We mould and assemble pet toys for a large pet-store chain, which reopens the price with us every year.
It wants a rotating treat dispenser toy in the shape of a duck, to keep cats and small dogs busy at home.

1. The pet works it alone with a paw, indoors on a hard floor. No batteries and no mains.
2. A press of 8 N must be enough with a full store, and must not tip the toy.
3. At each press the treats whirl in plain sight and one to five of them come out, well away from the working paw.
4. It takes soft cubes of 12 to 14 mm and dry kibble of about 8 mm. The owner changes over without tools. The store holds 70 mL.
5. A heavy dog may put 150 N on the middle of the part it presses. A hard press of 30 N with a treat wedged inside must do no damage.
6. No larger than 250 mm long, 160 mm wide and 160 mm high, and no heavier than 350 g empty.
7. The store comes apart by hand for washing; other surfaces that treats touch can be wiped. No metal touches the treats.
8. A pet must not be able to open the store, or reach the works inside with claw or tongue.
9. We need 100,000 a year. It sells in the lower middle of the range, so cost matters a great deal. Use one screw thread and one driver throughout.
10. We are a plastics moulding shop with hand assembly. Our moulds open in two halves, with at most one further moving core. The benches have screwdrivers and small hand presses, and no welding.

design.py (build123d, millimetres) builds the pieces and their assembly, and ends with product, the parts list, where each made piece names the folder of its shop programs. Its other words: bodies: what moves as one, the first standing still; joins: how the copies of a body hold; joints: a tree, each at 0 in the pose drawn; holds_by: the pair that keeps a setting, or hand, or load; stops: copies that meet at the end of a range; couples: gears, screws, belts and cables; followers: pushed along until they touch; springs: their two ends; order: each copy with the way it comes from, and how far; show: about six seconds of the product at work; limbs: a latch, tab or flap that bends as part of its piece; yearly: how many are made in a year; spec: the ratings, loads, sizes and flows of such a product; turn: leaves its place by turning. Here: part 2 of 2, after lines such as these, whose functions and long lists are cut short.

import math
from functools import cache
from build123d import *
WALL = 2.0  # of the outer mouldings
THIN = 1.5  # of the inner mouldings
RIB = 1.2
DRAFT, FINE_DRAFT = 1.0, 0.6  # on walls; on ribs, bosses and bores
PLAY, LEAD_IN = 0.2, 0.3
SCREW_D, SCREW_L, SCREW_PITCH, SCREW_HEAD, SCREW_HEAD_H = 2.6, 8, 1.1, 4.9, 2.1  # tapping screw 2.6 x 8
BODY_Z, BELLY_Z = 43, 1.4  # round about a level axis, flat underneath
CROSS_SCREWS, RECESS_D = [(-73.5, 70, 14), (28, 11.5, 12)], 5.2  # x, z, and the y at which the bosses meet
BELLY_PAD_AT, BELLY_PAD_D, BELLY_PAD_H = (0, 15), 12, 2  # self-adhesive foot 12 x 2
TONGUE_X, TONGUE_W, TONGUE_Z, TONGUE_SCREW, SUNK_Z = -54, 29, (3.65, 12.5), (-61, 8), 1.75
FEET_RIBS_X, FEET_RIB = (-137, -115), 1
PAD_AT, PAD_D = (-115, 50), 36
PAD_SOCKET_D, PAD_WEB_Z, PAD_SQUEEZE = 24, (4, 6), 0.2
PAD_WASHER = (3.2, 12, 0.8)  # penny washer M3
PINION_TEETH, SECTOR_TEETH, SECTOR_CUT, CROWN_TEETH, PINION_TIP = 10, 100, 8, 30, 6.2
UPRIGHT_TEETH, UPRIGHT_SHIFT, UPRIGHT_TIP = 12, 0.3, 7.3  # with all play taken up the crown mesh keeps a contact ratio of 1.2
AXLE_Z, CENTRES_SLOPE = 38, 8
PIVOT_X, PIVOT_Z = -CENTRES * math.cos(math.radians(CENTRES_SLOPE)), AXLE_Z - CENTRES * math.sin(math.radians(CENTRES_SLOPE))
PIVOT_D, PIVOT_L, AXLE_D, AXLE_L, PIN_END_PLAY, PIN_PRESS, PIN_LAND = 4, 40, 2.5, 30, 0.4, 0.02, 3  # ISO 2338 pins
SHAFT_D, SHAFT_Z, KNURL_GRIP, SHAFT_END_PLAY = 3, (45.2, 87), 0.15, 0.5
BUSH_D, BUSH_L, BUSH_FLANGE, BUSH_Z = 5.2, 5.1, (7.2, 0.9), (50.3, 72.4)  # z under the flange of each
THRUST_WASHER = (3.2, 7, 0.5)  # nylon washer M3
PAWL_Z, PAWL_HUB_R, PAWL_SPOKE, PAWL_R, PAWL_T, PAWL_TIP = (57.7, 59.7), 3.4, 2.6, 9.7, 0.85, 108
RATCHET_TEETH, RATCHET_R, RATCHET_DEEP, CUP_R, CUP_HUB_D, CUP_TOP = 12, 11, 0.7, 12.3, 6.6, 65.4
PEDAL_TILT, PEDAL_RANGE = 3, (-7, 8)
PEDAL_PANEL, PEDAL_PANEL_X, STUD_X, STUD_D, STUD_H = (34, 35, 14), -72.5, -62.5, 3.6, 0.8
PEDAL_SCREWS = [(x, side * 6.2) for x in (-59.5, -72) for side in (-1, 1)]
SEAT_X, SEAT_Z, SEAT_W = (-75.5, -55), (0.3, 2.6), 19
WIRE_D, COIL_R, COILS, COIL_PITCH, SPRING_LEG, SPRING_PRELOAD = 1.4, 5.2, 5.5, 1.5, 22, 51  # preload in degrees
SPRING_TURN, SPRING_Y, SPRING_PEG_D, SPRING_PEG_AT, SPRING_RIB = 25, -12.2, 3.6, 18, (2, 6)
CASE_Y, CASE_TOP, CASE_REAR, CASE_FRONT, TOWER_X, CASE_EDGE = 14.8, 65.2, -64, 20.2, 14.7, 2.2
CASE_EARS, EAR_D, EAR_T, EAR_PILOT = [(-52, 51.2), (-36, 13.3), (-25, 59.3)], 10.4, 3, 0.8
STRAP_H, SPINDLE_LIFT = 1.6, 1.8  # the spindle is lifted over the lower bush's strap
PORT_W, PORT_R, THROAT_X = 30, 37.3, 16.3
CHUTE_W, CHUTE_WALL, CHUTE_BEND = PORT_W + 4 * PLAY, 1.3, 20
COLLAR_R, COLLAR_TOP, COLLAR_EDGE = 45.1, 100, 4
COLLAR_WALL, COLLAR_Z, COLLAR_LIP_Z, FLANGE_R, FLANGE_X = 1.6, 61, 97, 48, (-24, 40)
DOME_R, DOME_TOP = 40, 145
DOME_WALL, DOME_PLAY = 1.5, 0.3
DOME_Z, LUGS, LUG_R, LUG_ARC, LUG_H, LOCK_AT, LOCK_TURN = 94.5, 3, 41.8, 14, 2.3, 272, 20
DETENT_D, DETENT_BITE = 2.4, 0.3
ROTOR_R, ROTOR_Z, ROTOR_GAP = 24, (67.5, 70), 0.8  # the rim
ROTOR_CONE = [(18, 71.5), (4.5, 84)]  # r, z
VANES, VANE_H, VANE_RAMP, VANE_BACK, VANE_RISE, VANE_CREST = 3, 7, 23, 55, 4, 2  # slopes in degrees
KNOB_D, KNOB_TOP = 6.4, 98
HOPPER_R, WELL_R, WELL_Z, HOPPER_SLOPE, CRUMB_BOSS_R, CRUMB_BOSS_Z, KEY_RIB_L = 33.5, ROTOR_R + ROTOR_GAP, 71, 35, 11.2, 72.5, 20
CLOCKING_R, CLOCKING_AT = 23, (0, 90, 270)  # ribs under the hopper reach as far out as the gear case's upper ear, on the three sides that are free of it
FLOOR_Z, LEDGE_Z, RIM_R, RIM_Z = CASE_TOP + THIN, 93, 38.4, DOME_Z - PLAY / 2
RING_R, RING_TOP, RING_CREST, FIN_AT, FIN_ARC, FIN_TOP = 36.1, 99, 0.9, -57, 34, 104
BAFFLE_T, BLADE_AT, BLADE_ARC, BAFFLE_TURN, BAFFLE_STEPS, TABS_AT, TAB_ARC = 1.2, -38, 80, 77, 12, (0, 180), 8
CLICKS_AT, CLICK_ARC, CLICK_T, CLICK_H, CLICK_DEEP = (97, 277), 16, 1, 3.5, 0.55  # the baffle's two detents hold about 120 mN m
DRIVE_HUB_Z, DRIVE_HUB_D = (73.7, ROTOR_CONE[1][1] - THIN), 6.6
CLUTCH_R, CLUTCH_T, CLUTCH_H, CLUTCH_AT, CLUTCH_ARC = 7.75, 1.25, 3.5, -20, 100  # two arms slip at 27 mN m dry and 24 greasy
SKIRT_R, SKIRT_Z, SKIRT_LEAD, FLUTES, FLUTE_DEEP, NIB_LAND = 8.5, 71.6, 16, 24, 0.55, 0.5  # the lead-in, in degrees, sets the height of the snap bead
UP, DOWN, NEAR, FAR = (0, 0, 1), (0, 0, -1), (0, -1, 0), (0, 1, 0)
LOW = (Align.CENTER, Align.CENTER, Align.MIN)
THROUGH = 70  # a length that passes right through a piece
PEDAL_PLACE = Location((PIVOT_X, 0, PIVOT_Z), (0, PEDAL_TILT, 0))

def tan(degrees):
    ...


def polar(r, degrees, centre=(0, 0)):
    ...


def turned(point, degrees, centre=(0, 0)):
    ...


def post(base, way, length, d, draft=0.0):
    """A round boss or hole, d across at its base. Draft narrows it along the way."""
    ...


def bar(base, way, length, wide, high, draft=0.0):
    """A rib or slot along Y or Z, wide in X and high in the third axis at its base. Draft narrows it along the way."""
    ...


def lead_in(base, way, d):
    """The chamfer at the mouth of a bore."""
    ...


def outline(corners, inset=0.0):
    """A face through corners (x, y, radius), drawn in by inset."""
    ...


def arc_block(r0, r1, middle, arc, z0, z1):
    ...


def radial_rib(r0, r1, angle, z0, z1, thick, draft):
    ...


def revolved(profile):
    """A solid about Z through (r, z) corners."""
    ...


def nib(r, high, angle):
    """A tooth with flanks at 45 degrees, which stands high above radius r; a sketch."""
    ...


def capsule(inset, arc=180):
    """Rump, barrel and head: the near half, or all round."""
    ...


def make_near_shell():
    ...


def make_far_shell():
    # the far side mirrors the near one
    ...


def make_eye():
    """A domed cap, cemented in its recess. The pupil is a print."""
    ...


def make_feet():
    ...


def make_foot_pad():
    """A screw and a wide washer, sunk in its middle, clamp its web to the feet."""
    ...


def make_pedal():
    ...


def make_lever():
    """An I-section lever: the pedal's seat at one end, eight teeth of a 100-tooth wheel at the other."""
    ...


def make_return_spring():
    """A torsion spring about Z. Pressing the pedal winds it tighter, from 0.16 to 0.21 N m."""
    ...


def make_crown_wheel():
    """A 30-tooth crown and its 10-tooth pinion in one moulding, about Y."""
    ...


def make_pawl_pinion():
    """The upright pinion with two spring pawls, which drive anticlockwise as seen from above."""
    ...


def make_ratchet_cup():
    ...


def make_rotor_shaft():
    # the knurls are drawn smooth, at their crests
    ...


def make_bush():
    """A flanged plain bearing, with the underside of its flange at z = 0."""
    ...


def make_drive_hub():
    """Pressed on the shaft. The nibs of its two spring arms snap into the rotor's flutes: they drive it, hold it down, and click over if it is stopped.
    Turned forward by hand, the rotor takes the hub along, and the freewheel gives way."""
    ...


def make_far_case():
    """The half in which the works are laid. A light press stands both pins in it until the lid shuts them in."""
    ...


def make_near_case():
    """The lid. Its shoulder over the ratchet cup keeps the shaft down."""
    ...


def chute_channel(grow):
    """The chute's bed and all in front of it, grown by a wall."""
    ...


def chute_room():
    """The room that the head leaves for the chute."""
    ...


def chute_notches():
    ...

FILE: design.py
def make_chute():
    """A channel from the hopper's throat to the mouth, nowhere flatter than 45 degrees; the head's wall closes its front."""
    with BuildPart() as part:
        # a rib that leans on the gear case
        with BuildSketch(Plane.YZ.offset(CASE_FRONT + PLAY / 2)):
            with Locations((0, AXLE_Z + 1)):
                Rectangle(RIB, 3 * WALL)
        extrude(amount=4 * WALL, taper=-DRAFT)
        add(chute_channel(CHUTE_WALL))
        add(chute_channel(0), mode=Mode.SUBTRACT)
        add(chute_room(), mode=Mode.INTERSECT)
        add(chute_notches(), mode=Mode.SUBTRACT)
    return part.part


# ================================================================ collar, dome, hopper and rotor
STOP_TURN = LOCK_TURN + LUG_ARC / 2 + 1.5  # the rib at the end of each lug's way; the dome locks the way the treats whirl
DETENT_TURN = LOCK_TURN - LUG_ARC / 2 - 1.3  # just behind the locked lug


def collar_radius(z):
    return COLLAR_R - (z - COLLAR_Z) * tan(FINE_DRAFT)


def lock_places(turn):
    return [LOCK_AT + turn + k * 360 / LUGS for k in range(LUGS)]


def make_collar():
    lip, bore, high = DOME_R + DOME_PLAY, collar_radius(COLLAR_LIP_Z) - COLLAR_WALL, COLLAR_TOP - COLLAR_Z
    with BuildPart() as flange:
        # lies under the shells' skin, in front and behind
        add(post((0, 0, COLLAR_Z), UP, high, 2 * FLANGE_R, 2 * DRAFT))
        add(post((0, 0, COLLAR_Z), UP, high, 2 * COLLAR_R - COLLAR_WALL, FINE_DRAFT), mode=Mode.SUBTRACT)
        add(bar((sum(FLANGE_X) / 2, 0, COLLAR_Z), UP, high, FLANGE_X[1] - FLANGE_X[0], 2 * THROUGH, -DRAFT), mode=Mode.SUBTRACT)
        add(capsule(WALL + PLAY, 360), mode=Mode.INTERSECT)
    with BuildPart() as cheeks:
        # carry the cheeks of the hopper's throat on to the wall
        rise = COLLAR_LIP_Z + 0.5 - COLLAR_Z
        add([bar((DOME_R, side * (PORT_W + RIB) / 2, COLLAR_Z), UP, rise, COLLAR_R / 3, FEET_RIB, -FINE_DRAFT) for side in (-1, 1)])
        add(post((0, 0, COLLAR_Z), UP, rise, 2 * COLLAR_R - COLLAR_WALL, FINE_DRAFT), mode=Mode.INTERSECT)
        add(post((0, 0, COLLAR_Z + rise), DOWN, rise, 2 * lip + PLAY, -FINE_DRAFT), mode=Mode.SUBTRACT)
    with BuildPart() as part:
        with BuildSketch(Plane.XZ):
            add(outline([
                (COLLAR_R, COLLAR_Z, 0), (collar_radius(COLLAR_TOP), COLLAR_TOP, COLLAR_EDGE), (lip, COLLAR_TOP, 2 * PLAY), (lip, COLLAR_LIP_Z, 0),
                (bore, COLLAR_LIP_Z, 0), (COLLAR_R - COLLAR_WALL, COLLAR_Z, 0),
            ]))
        revolve(axis=Axis.Z)
        add(flange.part)
        add(capsule(WALL + PLAY + COLLAR_WALL, 360), mode=Mode.SUBTRACT)
        for at in lock_places(0):
            # each lug's entry, detent and end stop
            add(arc_block(DOME_R, LUG_R + DOME_PLAY, at, LUG_ARC + 1.5, COLLAR_LIP_Z - 1, COLLAR_TOP + 1), mode=Mode.SUBTRACT)
            add(post((*polar(LUG_R - DETENT_BITE + DETENT_D / 2, at + DETENT_TURN), DOME_Z + PLAY / 2), UP, LUG_H + 3 * PLAY, DETENT_D))
            add(radial_rib(lip + 0.5, bore + 0.6, at + STOP_TURN, DOME_Z, COLLAR_LIP_Z + 0.5, THIN, -DRAFT))
        add(cheeks.part)
    return part.part


def dome_skin(inset):
    lean = 1.5 * DRAFT
    ball = (DOME_R - (DOME_TOP - DOME_Z) * tan(lean)) / (1 / math.cos(math.radians(lean)) - tan(lean))
    centre = (0, DOME_TOP - ball)
    with BuildPart() as part:
        with BuildSketch(Plane.XZ):
            with BuildLine():
                CenterArc(centre, ball - inset, lean, 90 - lean)
                Polyline((0, DOME_TOP - inset), (0, DOME_Z), (DOME_R - inset, DOME_Z), polar(ball - inset, lean, centre))
            make_face()
        revolve(axis=Axis.Z)
    return part.part


def make_dome():
    with BuildPart() as part:
        add(dome_skin(0))
        add([arc_block(DOME_R - 1, LUG_R, at, LUG_ARC, DOME_Z, DOME_Z + LUG_H) for at in lock_places(0)])
        add(dome_skin(DOME_WALL), mode=Mode.SUBTRACT)
    return part.part


def bowl_side(grow, inner, top):
    """Radius and height along the hopper's sloping floor and wall, grow behind their faces."""
    def floor(r):
        return r, WELL_Z + (r - WELL_R) * tan(HOPPER_SLOPE) - grow / math.cos(math.radians(HOPPER_SLOPE))
    r, z = floor(HOPPER_R + grow)
    return [floor(inner), (r, z), (r + (top - z) * tan(DRAFT), top)]


def bowl(grow, top):
    """The room in the hopper, with the rotor's well at its bottom, grown by a wall."""
    well, low = WELL_R + grow, FLOOR_Z - grow
    return revolved([(0, low), (well - PLAY / 2, low), *bowl_side(grow, well, top), (0, top)])


def port():
    """An opening in the sloping floor and the wall, beside the rotor, and the throat below it. It is two treats wide, so that they arch over it at rest."""
    under, high = LEDGE_Z - THIN, LEDGE_Z - COLLAR_Z
    with BuildPart() as part:
        add(revolved([
            (0, COLLAR_Z), (COLLAR_R, COLLAR_Z), (COLLAR_R, under), (PORT_R, under), (PORT_R, LEDGE_Z), (ROTOR_R, LEDGE_Z), (ROTOR_R, CASE_TOP), (0, CASE_TOP),
        ]))
        add(bar((THROAT_X + COLLAR_R / 2 + high * tan(FINE_DRAFT), 0, LEDGE_Z), DOWN, high, COLLAR_R, PORT_W, -FINE_DRAFT), mode=Mode.INTERSECT)
    return part.part


def make_hopper():
    """A bowl for 70 mL. It stands on the gear case, held down by rotor and dome, and lifts out through the collar to be washed."""
    under, key_h = LEDGE_Z - THIN, CASE_TOP - COLLAR_Z
    high = under - COLLAR_Z
    with BuildPart() as throat:
        rear = TOWER_X + PLAY - (high - key_h) * tan(FINE_DRAFT)
        add(bar((rear + COLLAR_R / 2, 0, under), DOWN, high, COLLAR_R, PORT_W + 2 * THIN + 3 * PLAY, FINE_DRAFT))
        add(post((0, 0, under), DOWN, high, 2 * DOME_R - PLAY, FINE_DRAFT), mode=Mode.INTERSECT)
    with BuildPart() as part:
        add(bowl(THIN, LEDGE_Z))
        add(revolved([(0, under), (DOME_R, under), (DOME_R, RIM_Z), (RIM_R, RIM_Z), (RIM_R, LEDGE_Z), (0, LEDGE_Z)]))
        add(throat.part)
        # legs that stand on the shells' shelves, and ribs that centre and key it on the gear case
        add([radial_rib(HOPPER_R + THIN / 2, DOME_R - PLAY, angle, under, COLLAR_Z, THIN + LEAD_IN, FINE_DRAFT) for angle in (90, 270)])
        add([bar((0, side * (CASE_Y + PLAY + RIB / 2), CASE_TOP), DOWN, key_h, KEY_RIB_L, RIB, 2 * DRAFT) for side in (-1, 1)])
        add(bar((-TOWER_X - PLAY - RIB / 2, 0, CASE_TOP), DOWN, key_h, RIB, KEY_RIB_L, 2 * DRAFT))
        add([bowl(0, RIM_Z), port()], mode=Mode.SUBTRACT)
        # unless the port faces the chute, one of these ribs lands on the case's ear, and neither rotor nor dome goes on
        add([radial_rib(CASE_Y + PLAY + RIB / 2, CLOCKING_R, angle, CASE_TOP, COLLAR_Z, RIB, 2 * DRAFT) for angle in CLOCKING_AT])
        # the boss that keeps crumbs from clutch and bearing
        add(post((0, 0, FLOOR_Z), UP, CRUMB_BOSS_Z - FLOOR_Z, 2 * (CRUMB_BOSS_R + THIN), DRAFT))
        add(post((0, 0, CRUMB_BOSS_Z), DOWN, CRUMB_BOSS_Z - CASE_TOP, 2 * CRUMB_BOSS_R, -DRAFT), mode=Mode.SUBTRACT)
        # gaps in the rim limit the baffle's turn, and notches take its detents
        add([arc_block(RIM_R - 1, DOME_R + 1, at + BAFFLE_TURN / 2, BAFFLE_TURN + TAB_ARC + 0.2, LEDGE_Z, RIM_Z) for at in TABS_AT], mode=Mode.SUBTRACT)
        with BuildSketch(Plane.XY.offset(LEDGE_Z)):
            add([nib(RIM_R, CLICK_DEEP, at + k * BAFFLE_TURN / (BAFFLE_STEPS - 1)) for at in CLICKS_AT for k in range(BAFFLE_STEPS)])
        extrude(amount=RIM_Z - LEDGE_Z, mode=Mode.SUBTRACT)
    return part.part


def blade_face():
    """The side of the baffle's blade that the treats touch."""
    return bowl_side(-BAFFLE_T - PLAY / 2, WELL_R + PLAY / 2, LEDGE_Z)


def make_baffle():
    """A ring on the hopper's ledge, with a blade that slides across the port. With the dome off, a thumb on its fin sets it by clicks of 7 degrees:
    open for cubes, at 49 for 8 mm kibble, at 56 for smaller, and shut for filling. The dome's rim lies over its two tabs."""
    flange, edge, bore = LEDGE_Z + BAFFLE_T, RIM_R - PLAY, bowl_side(PLAY / 2, WELL_R, LEDGE_Z)[-1][0]
    crest, top = RING_R - PLAY / 2 - RING_CREST, RING_R - PLAY / 2
    with BuildPart() as blade:
        add(revolved([*bowl_side(-PLAY / 2, WELL_R + PLAY / 2, LEDGE_Z), (top, LEDGE_Z), (crest, RING_TOP - 1), *blade_face()[::-1]]))
        with BuildSketch(Plane.XY.offset(LEDGE_Z)):
            Polygon((0, 0), polar(THROUGH, BLADE_AT - BLADE_ARC), polar(THROUGH, BLADE_AT), align=None)
        extrude(amount=LEDGE_Z - FLOOR_Z, both=True, taper=FINE_DRAFT, mode=Mode.INTERSECT)
    with BuildPart() as fin:
        add(revolved([(bore, flange), (RING_R + 2 * PLAY, flange), (RING_R + PLAY, FIN_TOP + 1), (crest - PLAY, FIN_TOP + 1)]))
        start, end = polar(top, FIN_AT - FIN_ARC / 2), polar(top, FIN_AT + FIN_ARC / 2)
        with BuildSketch(Plane((*start, RING_TOP), x_dir=(end[0] - start[0], end[1] - start[1], 0), z_dir=(*polar(1, FIN_AT), 0))):
            chord, rise = math.dist(start, end), FIN_TOP - RING_TOP
            add(outline([(0, -2 * rise, 0), (chord, -2 * rise, 0), (chord - 2 * PLAY, rise, THIN), (0.7 * chord, rise, chord / 2), (2 * PLAY, LEAD_IN, 0)]))
        extrude(amount=2 * WALL, both=True, mode=Mode.INTERSECT)
    with BuildPart() as part:
        add(revolved([(bore, LEDGE_Z), (edge, LEDGE_Z), (edge, flange), (RING_R, flange), (top, RING_TOP), (crest, RING_TOP)]))
        add([blade.part, fin.part])
        add([arc_block(edge - 1, DOME_R, at, TAB_ARC, LEDGE_Z, flange) for at in TABS_AT])
        # two opposite spring tongues, clear of the ledge, each with a nib that fills a notch; at rest they are unbent and take no set
        for at in CLICKS_AT:
            root = at - CLICK_ARC
            add(arc_block(RING_R, RIM_R, root + (CLICK_ARC + 6) / 2, CLICK_ARC + 6, LEDGE_Z, flange), mode=Mode.SUBTRACT)
            add(arc_block(RING_R - 1, edge, root - 2, 4, flange, LEDGE_Z + CLICK_H))
            add(arc_block(edge - CLICK_T, edge, root + (CLICK_ARC + 3) / 2, CLICK_ARC + 3, LEDGE_Z + PLAY, LEDGE_Z + CLICK_H))
            with BuildSketch(Plane.XY.offset(LEDGE_Z + PLAY)):
                add(nib(edge, PLAY + CLICK_DEEP, at))
            extrude(amount=BAFFLE_T - PLAY)
    return part.part


def rotor_skin(inset):
    """Brim, cone and vanes as one solid, drawn in by inset."""
    (low, rim), (knee_r, knee_z), (top_r, top_z), past = ROTOR_Z, *ROTOR_CONE, 4 * THIN
    brim_z = rim - past * (knee_z - rim) / (ROTOR_R - knee_r)
    deep = VANE_H + rim - low + past
    with BuildPart() as vane:
        with BuildSketch(Plane.YZ.offset(ROTOR_R)):
            crest = rim + VANE_H
            add(outline([(-deep / tan(VANE_BACK), crest - deep, 0), (deep / tan(VANE_RAMP), crest - deep, 0), (0, crest, VANE_CREST)], inset))
        extrude(amount=ROTOR_R - top_r, dir=(-1, 0, tan(VANE_RISE)))
    with BuildPart() as part:
        with BuildSketch(Plane.XZ):
            add(outline([(-past, low - past, 0), (ROTOR_R + past, low - past, 0), (ROTOR_R + past, brim_z, 0), (knee_r, knee_z, 0), (top_r, top_z, 0), (-past, top_z, 0)], inset))
            split(bisect_by=Plane.YZ)
        revolve(axis=Axis.Z)
        add([vane.part.rotate(Axis.Z, (k + 0.5) * 360 / VANES) for k in range(VANES)])
        add(post((0, 0, low), UP, top_z, 2 * (ROTOR_R - inset), DRAFT), mode=Mode.INTERSECT)
    return part.part


def make_rotor():
    """The store's floor. Its three low ramps toss the treats and slide under any that is held; it passes over no edge. Closed on top, it pulls off by its knob."""
    nibs, seat = DRIVE_HUB_Z
    mouth = SKIRT_R + (nibs + CLUTCH_H - SKIRT_Z) * tan(DRAFT)
    with BuildPart() as flute:
        # it ends in a ramp under the hub's nib, over which the rotor snaps on and pulls off with about 5 N
        with BuildSketch(Plane.XY.offset(SKIRT_Z)):
            add(nib(mouth, FLUTE_DEEP, 0))
        extrude(amount=seat - SKIRT_Z, dir=(-tan(DRAFT), 0, 1))
        split(bisect_by=Plane((SKIRT_R + FLUTE_DEEP, 0, nibs - PLAY / 2), z_dir=(-1, 0, 1)))
    with BuildPart() as skirt:
        add(post((0, 0, SKIRT_Z), UP, seat - SKIRT_Z, 2 * (SKIRT_R + FLUTE_DEEP + RIB), -DRAFT))
        add([post((0, 0, SKIRT_Z), UP, seat - SKIRT_Z, 2 * mouth, DRAFT), post((0, 0, SKIRT_Z), UP, CLUTCH_H, 2 * (SKIRT_R + FLUTE_DEEP) + PLAY, SKIRT_LEAD)], mode=Mode.SUBTRACT)
        add([flute.part.rotate(Axis.Z, CLUTCH_AT - CLUTCH_ARC + k * 360 / FLUTES) for k in range(FLUTES)], mode=Mode.SUBTRACT)
        add(rotor_skin(THIN / 2), mode=Mode.INTERSECT)
    with BuildPart() as part:
        add(rotor_skin(0))
        add(rotor_skin(THIN), mode=Mode.SUBTRACT)
        add(post((0, 0, seat), UP, KNOB_TOP - seat, KNOB_D, FINE_DRAFT))
        fillet(part.edges().sort_by(Axis.Z)[-1], THIN)
        add(skirt.part)
        # the shaft's end pilots the knob
        bore = SHAFT_D + PLAY + 2 * (SHAFT_Z[1] - seat) * tan(FINE_DRAFT)
        add([post((0, 0, seat), UP, KNOB_TOP - THIN - seat, bore, FINE_DRAFT), lead_in((0, 0, seat), UP, bore)], mode=Mode.SUBTRACT)
    return part.part


# ================================================================ bought parts
def make_screw(sunk=False):
    r, head = SCREW_D / 2, SCREW_HEAD / 2
    shank = [(0, -SCREW_L), (0.2 * r, -SCREW_L), (r, 0.8 * SCREW_D - SCREW_L)]
    top = [(r, r - head), (head, 0), (0, 0)] if sunk else [(r, 0), (head, 0), (head, 0.6 * SCREW_HEAD_H), (0.67 * head, SCREW_HEAD_H), (0, SCREW_HEAD_H)]
    with BuildPart() as part:
        add(revolved(shank + top))
        with BuildSketch(Plane.XY.offset(top[-1][1])):
            for angle in (0, 90):
                Rectangle(SCREW_D, SCREW_D / 4, rotation=angle)
        extrude(amount=-SCREW_HEAD_H / 2, mode=Mode.SUBTRACT)
    return part.part


def make_pin(d, length):
    with BuildPart() as part:
        Cylinder(d / 2, length, align=LOW)
        chamfer(part.edges().filter_by(GeomType.CIRCLE), d / 10)
    return part.part


def make_washer(bore, outside, thick):
    with BuildPart() as part:
        Cylinder(outside / 2, thick, align=LOW)
        Cylinder(bore / 2, thick, align=LOW, mode=Mode.SUBTRACT)
    return part.part


def make_belly_pad():
    with BuildPart() as part:
        Cone(BELLY_PAD_D / 2 - 1, BELLY_PAD_D / 2, BELLY_PAD_H, align=(Align.CENTER, Align.CENTER, Align.MAX))
    return part.part


# ================================================================ assembly
def spring_tip(side):
    x, z = turned((SPRING_LEG, side * COIL_R), SPRING_TURN, (PIVOT_X, PIVOT_Z))
    return [x, SPRING_Y + (side > 0) * COILS * COIL_PITCH, z]


SPRING_PLACE = Plane((PIVOT_X, SPRING_Y, PIVOT_Z), x_dir=(tan(SPRING_TURN), 0, -1), z_dir=FAR).location

if __name__ == "__main__":
    screw, sunk_screw, eye, bush = make_screw(), make_screw(sunk=True), make_eye(), make_bush()
    foot_pad, belly_pad, pad_washer = make_foot_pad(), make_belly_pad(), make_washer(*PAD_WASHER)
    assembly = Compound(children=[
        Location() * make_near_shell(),  # Near shell-1
        Location() * make_far_shell(),  # Far shell-1
        Location() * eye,  # Eye-1
        Location((0, 0, 2 * BODY_Z), (180, 0, 0)) * eye,  # Eye-2
        Location() * make_feet(),  # Feet-1
        *[Location((PAD_AT[0], side * PAD_AT[1], 0)) * foot_pad for side in (-1, 1)],  # Foot pad
        *[Location((BELLY_PAD_AT[0], side * BELLY_PAD_AT[1], BELLY_PAD_H)) * belly_pad for side in (-1, 1)],  # Belly pad
        PEDAL_PLACE * make_pedal(),  # Pedal-1
        PEDAL_PLACE * make_lever(),  # Lever-1
        SPRING_PLACE * make_return_spring(),  # Return spring-1
        Location((PIVOT_X, PIVOT_L / 2, PIVOT_Z), (90, 0, 0)) * make_pin(PIVOT_D, PIVOT_L),  # Pivot pin-1
        Location((0, AXLE_L / 2, AXLE_Z), (90, 0, 0)) * make_pin(AXLE_D, AXLE_L),  # Axle-1
        Location() * make_near_case(),  # Near case-1
        Location() * make_far_case(),  # Far case-1
        Location((0, 0, AXLE_Z), (180, 0, 0)) * make_crown_wheel(),  # Crown wheel-1
        Location() * make_pawl_pinion(),  # Pawl pinion-1
        Location() * make_ratchet_cup(),  # Ratchet cup-1
        Location() * make_rotor_shaft(),  # Rotor shaft-1
        *[Location((0, 0, z)) * bush for z in BUSH_Z],  # Bush
        Location((0, 0, BUSH_Z[0] + BUSH_FLANGE[1])) * make_washer(*THRUST_WASHER),  # Thrust washer-1
        Location() * make_drive_hub(),  # Drive hub-1
        Location() * make_rotor(),  # Rotor-1
        Location() * make_chute(),  # Chute-1
        Location() * make_collar(),  # Collar-1
        Location() * make_hopper(),  # Hopper-1
        Location() * make_baffle(),  # Baffle-1
        Location((0, 0, 0), (0, 0, LOCK_TURN)) * make_dome(),  # Dome-1
        *[Location((x, y - WALL, z), (90, 0, 0)) * screw for x, z, y in CROSS_SCREWS],  # Shell screw
        *[Location((x, -EAR_T, z), (90, 0, 0)) * screw for x, z in CASE_EARS],  # Case screw
        *[PEDAL_PLACE * Location((x, y, SEAT_Z[0]), (180, 0, 0)) * screw for x, y in PEDAL_SCREWS],  # Pedal screw
        *[Location((TONGUE_SCREW[0], side * TONGUE_SCREW[1], SUNK_Z), (180, 0, 0)) * sunk_screw for side in (-1, 1)],  # Feet screw
        *[Location((PAD_AT[0], side * PAD_AT[1], PAD_WEB_Z[0]), (180, 0, 0)) * pad_washer for side in (-1, 1)],  # Pad washer
        *[Location((PAD_AT[0], side * PAD_AT[1], PAD_WEB_Z[0] - PAD_WASHER[2]), (180, 0, 0)) * screw for side in (-1, 1)],  # Pad screw
    ])

YELLOW, ORANGE, WHITE, GREY, NATURAL = "#f7cf2e plastic", "#f7861e plastic", "white plastic", "light grey plastic", "#e9e0c8 plastic"
ACETAL = "acetal (POM)"
MADE = {
    "Near shell": ("ABS", YELLOW),
    "Far shell": ("ABS", YELLOW),
    "Eye": ("ABS", WHITE),
    "Feet": ("ABS", ORANGE),
    "Foot pad": ("silicone", "#e8e4dc rubber"),
    "Pedal": ("ABS", ORANGE),
    "Lever": (ACETAL, WHITE),
    "Return spring": ("spring steel", "blackened steel"),
    "Near case": ("ABS", GREY),
    "Far case": ("ABS", GREY),
    "Crown wheel": ("PA6", NATURAL),
    "Pawl pinion": (ACETAL, WHITE),
    "Ratchet cup": ("PA6", NATURAL),
    "Rotor shaft": ("stainless steel 304", "stainless steel"),
    "Bush": (ACETAL, WHITE),
    "Drive hub": (ACETAL, WHITE),
    "Rotor": ("PP", ORANGE),
    "Chute": ("PP", ORANGE),
    "Collar": ("ABS", ORANGE),
    "Hopper": ("ABS", ORANGE),
    "Baffle": (ACETAL, ORANGE),
    "Dome": ("copolyester", "clear"),
}
TAPPING = f"TAPPING {SCREW_D}x{SCREW_L}"
PAWL_ROOT = polar(PAWL_R - PAWL_T / 2, 22.5)
CLICK_ROOT = polar(RIM_R - PLAY - CLICK_T / 2, CLICKS_AT[0] - CLICK_ARC + 0.5)
CLICK_BOX = [(-7.5, RING_R + PLAY), (CLICK_ROOT[0], DOME_R)]
CLUTCH_ROOT = polar(CLUTCH_R - CLUTCH_T / 2, CLUTCH_AT - 15.5)
CLUTCH_BOX = [(-2 * SKIRT_R, -2 * SKIRT_R), (2 * SKIRT_R, CLUTCH_ROOT[1])]
PEDAL_SCREW_COPIES = [f"Pedal screw-{k + 1}" for k in range(len(PEDAL_SCREWS))]
STROKE = (PEDAL_RANGE[1] - PEDAL_RANGE[0]) * SECTOR_TEETH * CROWN_TEETH / (PINION_TEETH * UPRIGHT_TEETH)  # degrees of the rotor for one press


def opposite_limbs(name, copy, box, root, z, axis, bend):
    """Two spring arms of one piece, half a turn apart."""
    boxes = [box, [turned(corner, 180) for corner in box[::-1]]]
    return [
        {"name": f"{name} {k + 1}", "of": copy, "box": [[*low, z[0] - 0.1], [*high, z[1] + 0.1]], "at": [*turned(root, 180 * k), sum(z) / 2], "axis": axis, "range": [0, bend]}
        for k, (low, high) in enumerate(boxes)
    ]


product = {
    "name": "Duck pedal treat dispenser",
    "yearly": 100000,
    "pieces": {
        **{name: {"folder": name.lower().replace(" ", "_"), "material": material, "finish": finish} for name, (material, finish) in MADE.items()},
        "Belly pad": {"bought": f"FOOT {BELLY_PAD_D}x{BELLY_PAD_H}"},
        "Pivot pin": {"bought": f"ISO2338 {PIVOT_D}x{PIVOT_L}"},
        "Axle": {"bought": f"ISO2338 {AXLE_D}x{AXLE_L}"},
        "Thrust washer": {"bought": "NYLON M3"},
        "Pad washer": {"bought": "penny washer M3 x 12, zinc plated", "material": "steel DC01", "finish": "zinc steel", "grams": 0.65},
        "Pad screw": {"bought": TAPPING},
        "Shell screw": {"bought": TAPPING},
        "Case screw": {"bought": TAPPING},
        "Pedal screw": {"bought": TAPPING},
        "Feet screw": {"bought": "countersunk tapping screw 2.6 x 8 for plastics", "material": "cold-heading steel C10C", "finish": "zinc steel", "grams": 0.3,
                       "threads": [{"male": True, "d": SCREW_D, "pitch": -SCREW_PITCH, "from": [0, 0, (SCREW_D - SCREW_HEAD) / 2], "to": [0, 0, -SCREW_L]}]},
    },
    "bodies": {
        "frame": ["Far shell-1"],
        "pedal": ["Pedal-1", "Lever-1", *PEDAL_SCREW_COPIES],
        "crown": ["Crown wheel-1"],
        "pinion": ["Pawl pinion-1"],
        "rotor": ["Rotor shaft-1", "Ratchet cup-1", "Drive hub-1"],
        "vanes": ["Rotor-1"],
        "baffle": ["Baffle-1"],
    },
    "joins": [
        ["Eye-1", "Near shell-1", "glue"], ["Eye-2", "Far shell-1", "glue"],
        ["Belly pad-1", "Near shell-1", "glue"], ["Belly pad-2", "Far shell-1", "glue"],
        ["Pivot pin-1", "Far case-1", "press"], ["Axle-1", "Far case-1", "press"],
        ["Ratchet cup-1", "Rotor shaft-1", "press"], ["Drive hub-1", "Rotor shaft-1", "press"],
        ["Dome-1", "Collar-1", "snap"],  # a bayonet whose three lugs turn past detents
    ],
    "joints": [
        {"name": "pedal", "type": "hinge", "on": "frame", "moves": "pedal", "at": [PIVOT_X, 0, PIVOT_Z], "axis": NEAR, "range": PEDAL_RANGE},
        {"name": "crown", "type": "hinge", "on": "frame", "moves": "crown", "at": [0, 0, AXLE_Z], "axis": FAR},
        {"name": "pinion", "type": "hinge", "on": "frame", "moves": "pinion", "at": [0, 0, PAWL_Z[0]], "axis": UP},
        # the shaft runs in the case's bushes, and the pawls drive it one way only; this hinge counts how far it coasts ahead of the pinion
        {"name": "rotor", "type": "hinge", "on": "pinion", "moves": "rotor", "at": [0, 0, PAWL_Z[0]], "axis": UP, "holds_by": ["Pawl pinion-1", "Ratchet cup-1"]},
        # a detent clutch: it turns only while a treat is wedged or the pedal is struck; each click jolts the rotor back, which loosens the wedge
        {"name": "clutch", "type": "hinge", "on": "rotor", "moves": "vanes", "at": [0, 0, DRIVE_HUB_Z[1]], "axis": UP, "holds_by": ["clutch arm 1", "Rotor-1"]},
        {"name": "baffle", "type": "hinge", "on": "frame", "moves": "baffle", "at": [0, 0, LEDGE_Z], "axis": UP, "range": [0, BAFFLE_TURN], "holds_by": ["click 1", "Hopper-1"]},
    ],
    "stops": [
        {"joint": "pedal", "at": PEDAL_RANGE[0], "between": ["Lever-1", "Far case-1"]},
        {"joint": "pedal", "at": PEDAL_RANGE[1], "between": ["Pedal-1", "Feet-1"]},
        {"joint": "baffle", "at": 0, "between": ["Baffle-1", "Hopper-1"]},
        {"joint": "baffle", "at": BAFFLE_TURN, "between": ["Baffle-1", "Hopper-1"]},
    ],
    "couples": [
        {"follows": "crown", "drive": "pedal", "ratio": SECTOR_TEETH / PINION_TEETH, "between": ["Crown wheel-1", "Lever-1"]},
        {"follows": "pinion", "drive": "crown", "ratio": CROWN_TEETH / UPRIGHT_TEETH, "between": ["Pawl pinion-1", "Crown wheel-1"]},
    ],
    "limbs": [
        *opposite_limbs("pawl", "Pawl pinion-1", [(-RATCHET_R, PAWL_ROOT[1]), (RATCHET_R, RATCHET_R)], PAWL_ROOT, PAWL_Z, UP, 5),
        *opposite_limbs("clutch arm", "Drive hub-1", CLUTCH_BOX, CLUTCH_ROOT, (DRIVE_HUB_Z[0], DRIVE_HUB_Z[0] + CLUTCH_H), DOWN, 5),
        *opposite_limbs("click", "Baffle-1", CLICK_BOX, CLICK_ROOT, (LEDGE_Z, LEDGE_Z + CLICK_H), UP, 3.6),
    ],
    "followers": [
        {"joint": "pawl 1", "between": ["pawl 1", "Ratchet cup-1"], "toward": -1},
        {"joint": "pawl 2", "between": ["pawl 2", "Ratchet cup-1"], "toward": -1},
        {"joint": "clutch arm 1", "between": ["clutch arm 1", "Rotor-1"], "toward": -1},
        {"joint": "clutch arm 2", "between": ["clutch arm 2", "Rotor-1"], "toward": -1},
        {"joint": "click 1", "between": ["click 1", "Hopper-1"], "toward": -1},
        {"joint": "click 2", "between": ["click 2", "Hopper-1"], "toward": -1},
    ],
    "springs": [{"copy": "Return spring-1", "from": ["frame", spring_tip(1)], "to": ["pedal", spring_tip(-1)]}],
    "order": [
        {"group": "spindle", "steps": [
            {"put": ["Rotor shaft-1"]},
            {"put": ["Ratchet cup-1"], "from": DOWN, "travel": 25},
            {"put": ["Pawl pinion-1"], "from": DOWN, "travel": 20},
            {"put": ["Thrust washer-1"], "from": DOWN, "travel": 10},
            {"put": ["Bush-1"], "from": DOWN, "travel": 10},
            {"put": ["Bush-2"], "from": UP, "travel": 25},
            {"put": ["Drive hub-1"], "from": UP, "travel": 20},
        ]},
        {"group": "drive", "steps": [
            {"put": ["Far case-1"]},
            {"put": ["Pivot pin-1", "Axle-1"], "from": NEAR, "travel": 45},
            {"put": ["@spindle"], "path": [[0, 0, SPINDLE_LIFT], [0, -30, 0]]},
            {"put": ["Lever-1"], "from": NEAR, "travel": 40},
            {"put": ["Crown wheel-1"], "from": NEAR, "travel": 30},
            {"put": ["Return spring-1"], "from": NEAR, "travel": 40},  # it drops on slack; then its outer leg, in the open, is hooked behind the lever's rib
            {"put": ["Near case-1"], "from": NEAR, "travel": 30},
            {"put": ["Case screw-1", "Case screw-2", "Case screw-3"], "from": NEAR, "travel": 30},
            {"put": ["Pedal-1"], "from": UP, "travel": 60},
            {"put": PEDAL_SCREW_COPIES, "from": [-tan(PEDAL_TILT), 0, -1], "travel": 25},
        ]},
        {"put": ["Far shell-1"]},
        {"put": ["Eye-2"], "from": FAR, "travel": 35},
        {"put": ["Feet-1"], "from": NEAR, "travel": 90},
        {"put": ["Feet screw-2"], "from": DOWN, "travel": 15},
        {"put": ["@drive"], "from": NEAR, "travel": 130},
        {"put": ["Chute-1"], "from": NEAR, "travel": 60},
        {"put": ["Collar-1"], "path": [[0, -18, 0], [0, 0, 50]]},
        {"put": ["Near shell-1"], "from": NEAR, "travel": 90},
        {"put": ["Eye-1"], "from": NEAR, "travel": 35},
        {"put": ["Shell screw-1", "Shell screw-2"], "from": NEAR, "travel": 95},
        {"put": ["Feet screw-1"], "from": DOWN, "travel": 15},
        {"put": ["Foot pad-1", "Foot pad-2", "Belly pad-1", "Belly pad-2"], "from": DOWN, "travel": 15},
        {"put": ["Pad washer-1", "Pad washer-2"], "from": DOWN, "travel": 15},
        {"put": ["Pad screw-1", "Pad screw-2"], "from": DOWN, "travel": 20},
        {"put": ["Hopper-1"], "from": UP, "travel": 45},
        {"put": ["Rotor-1"], "from": UP, "travel": 40},
        {"put": ["Baffle-1"], "from": UP, "travel": 35},
        {"put": ["Dome-1"], "turn": {"at": [0, 0, DOME_Z], "axis": UP, "angle": -LOCK_TURN}, "from": UP, "travel": 15},
    ],

    "show": [
        {"move": {"pedal": PEDAL_RANGE[1]}, "seconds": 0.6},
        {"move": {"pedal": PEDAL_RANGE[0], "rotor": 720}, "seconds": 1.2},
        {"move": {"pedal": PEDAL_RANGE[1]}, "seconds": 0.9},
        {"move": {"pedal": PEDAL_RANGE[0], "rotor": 1440}, "seconds": 1.2},
        {"move": {"pedal": PEDAL_RANGE[1]}, "seconds": 0.9},
        {"move": {"pedal": 0, "rotor": 1800}, "seconds": 1.2},
    ],
    "spec": {
        "size": [220, None, 145],
        "grams": 250,
        "work": [{"drive": "pedal", "by": "finger", "out": "pinion", "travel": STROKE, "newtons": 6}],  # N mm that a full dome asks
        "loads": [
            {"on": "Pedal-1", "newtons": 150, "way": DOWN, "at": [PIVOT_X + PEDAL_PANEL_X, 0, 49]},  # a heavy paw on the middle of the pad, with the pedal down on the feet
            {"joint": "pedal", "newtons": 30},  # a hard press through the gears; the clutch slips at about 14 N
        ],
        "flows": [{"of": "dry treats", "bar": 0, "in": [ROTOR_R, 0, LEDGE_Z], "out": [44, 0, 31], "open": {"baffle": 0}, "bore": 20}],
    },
}
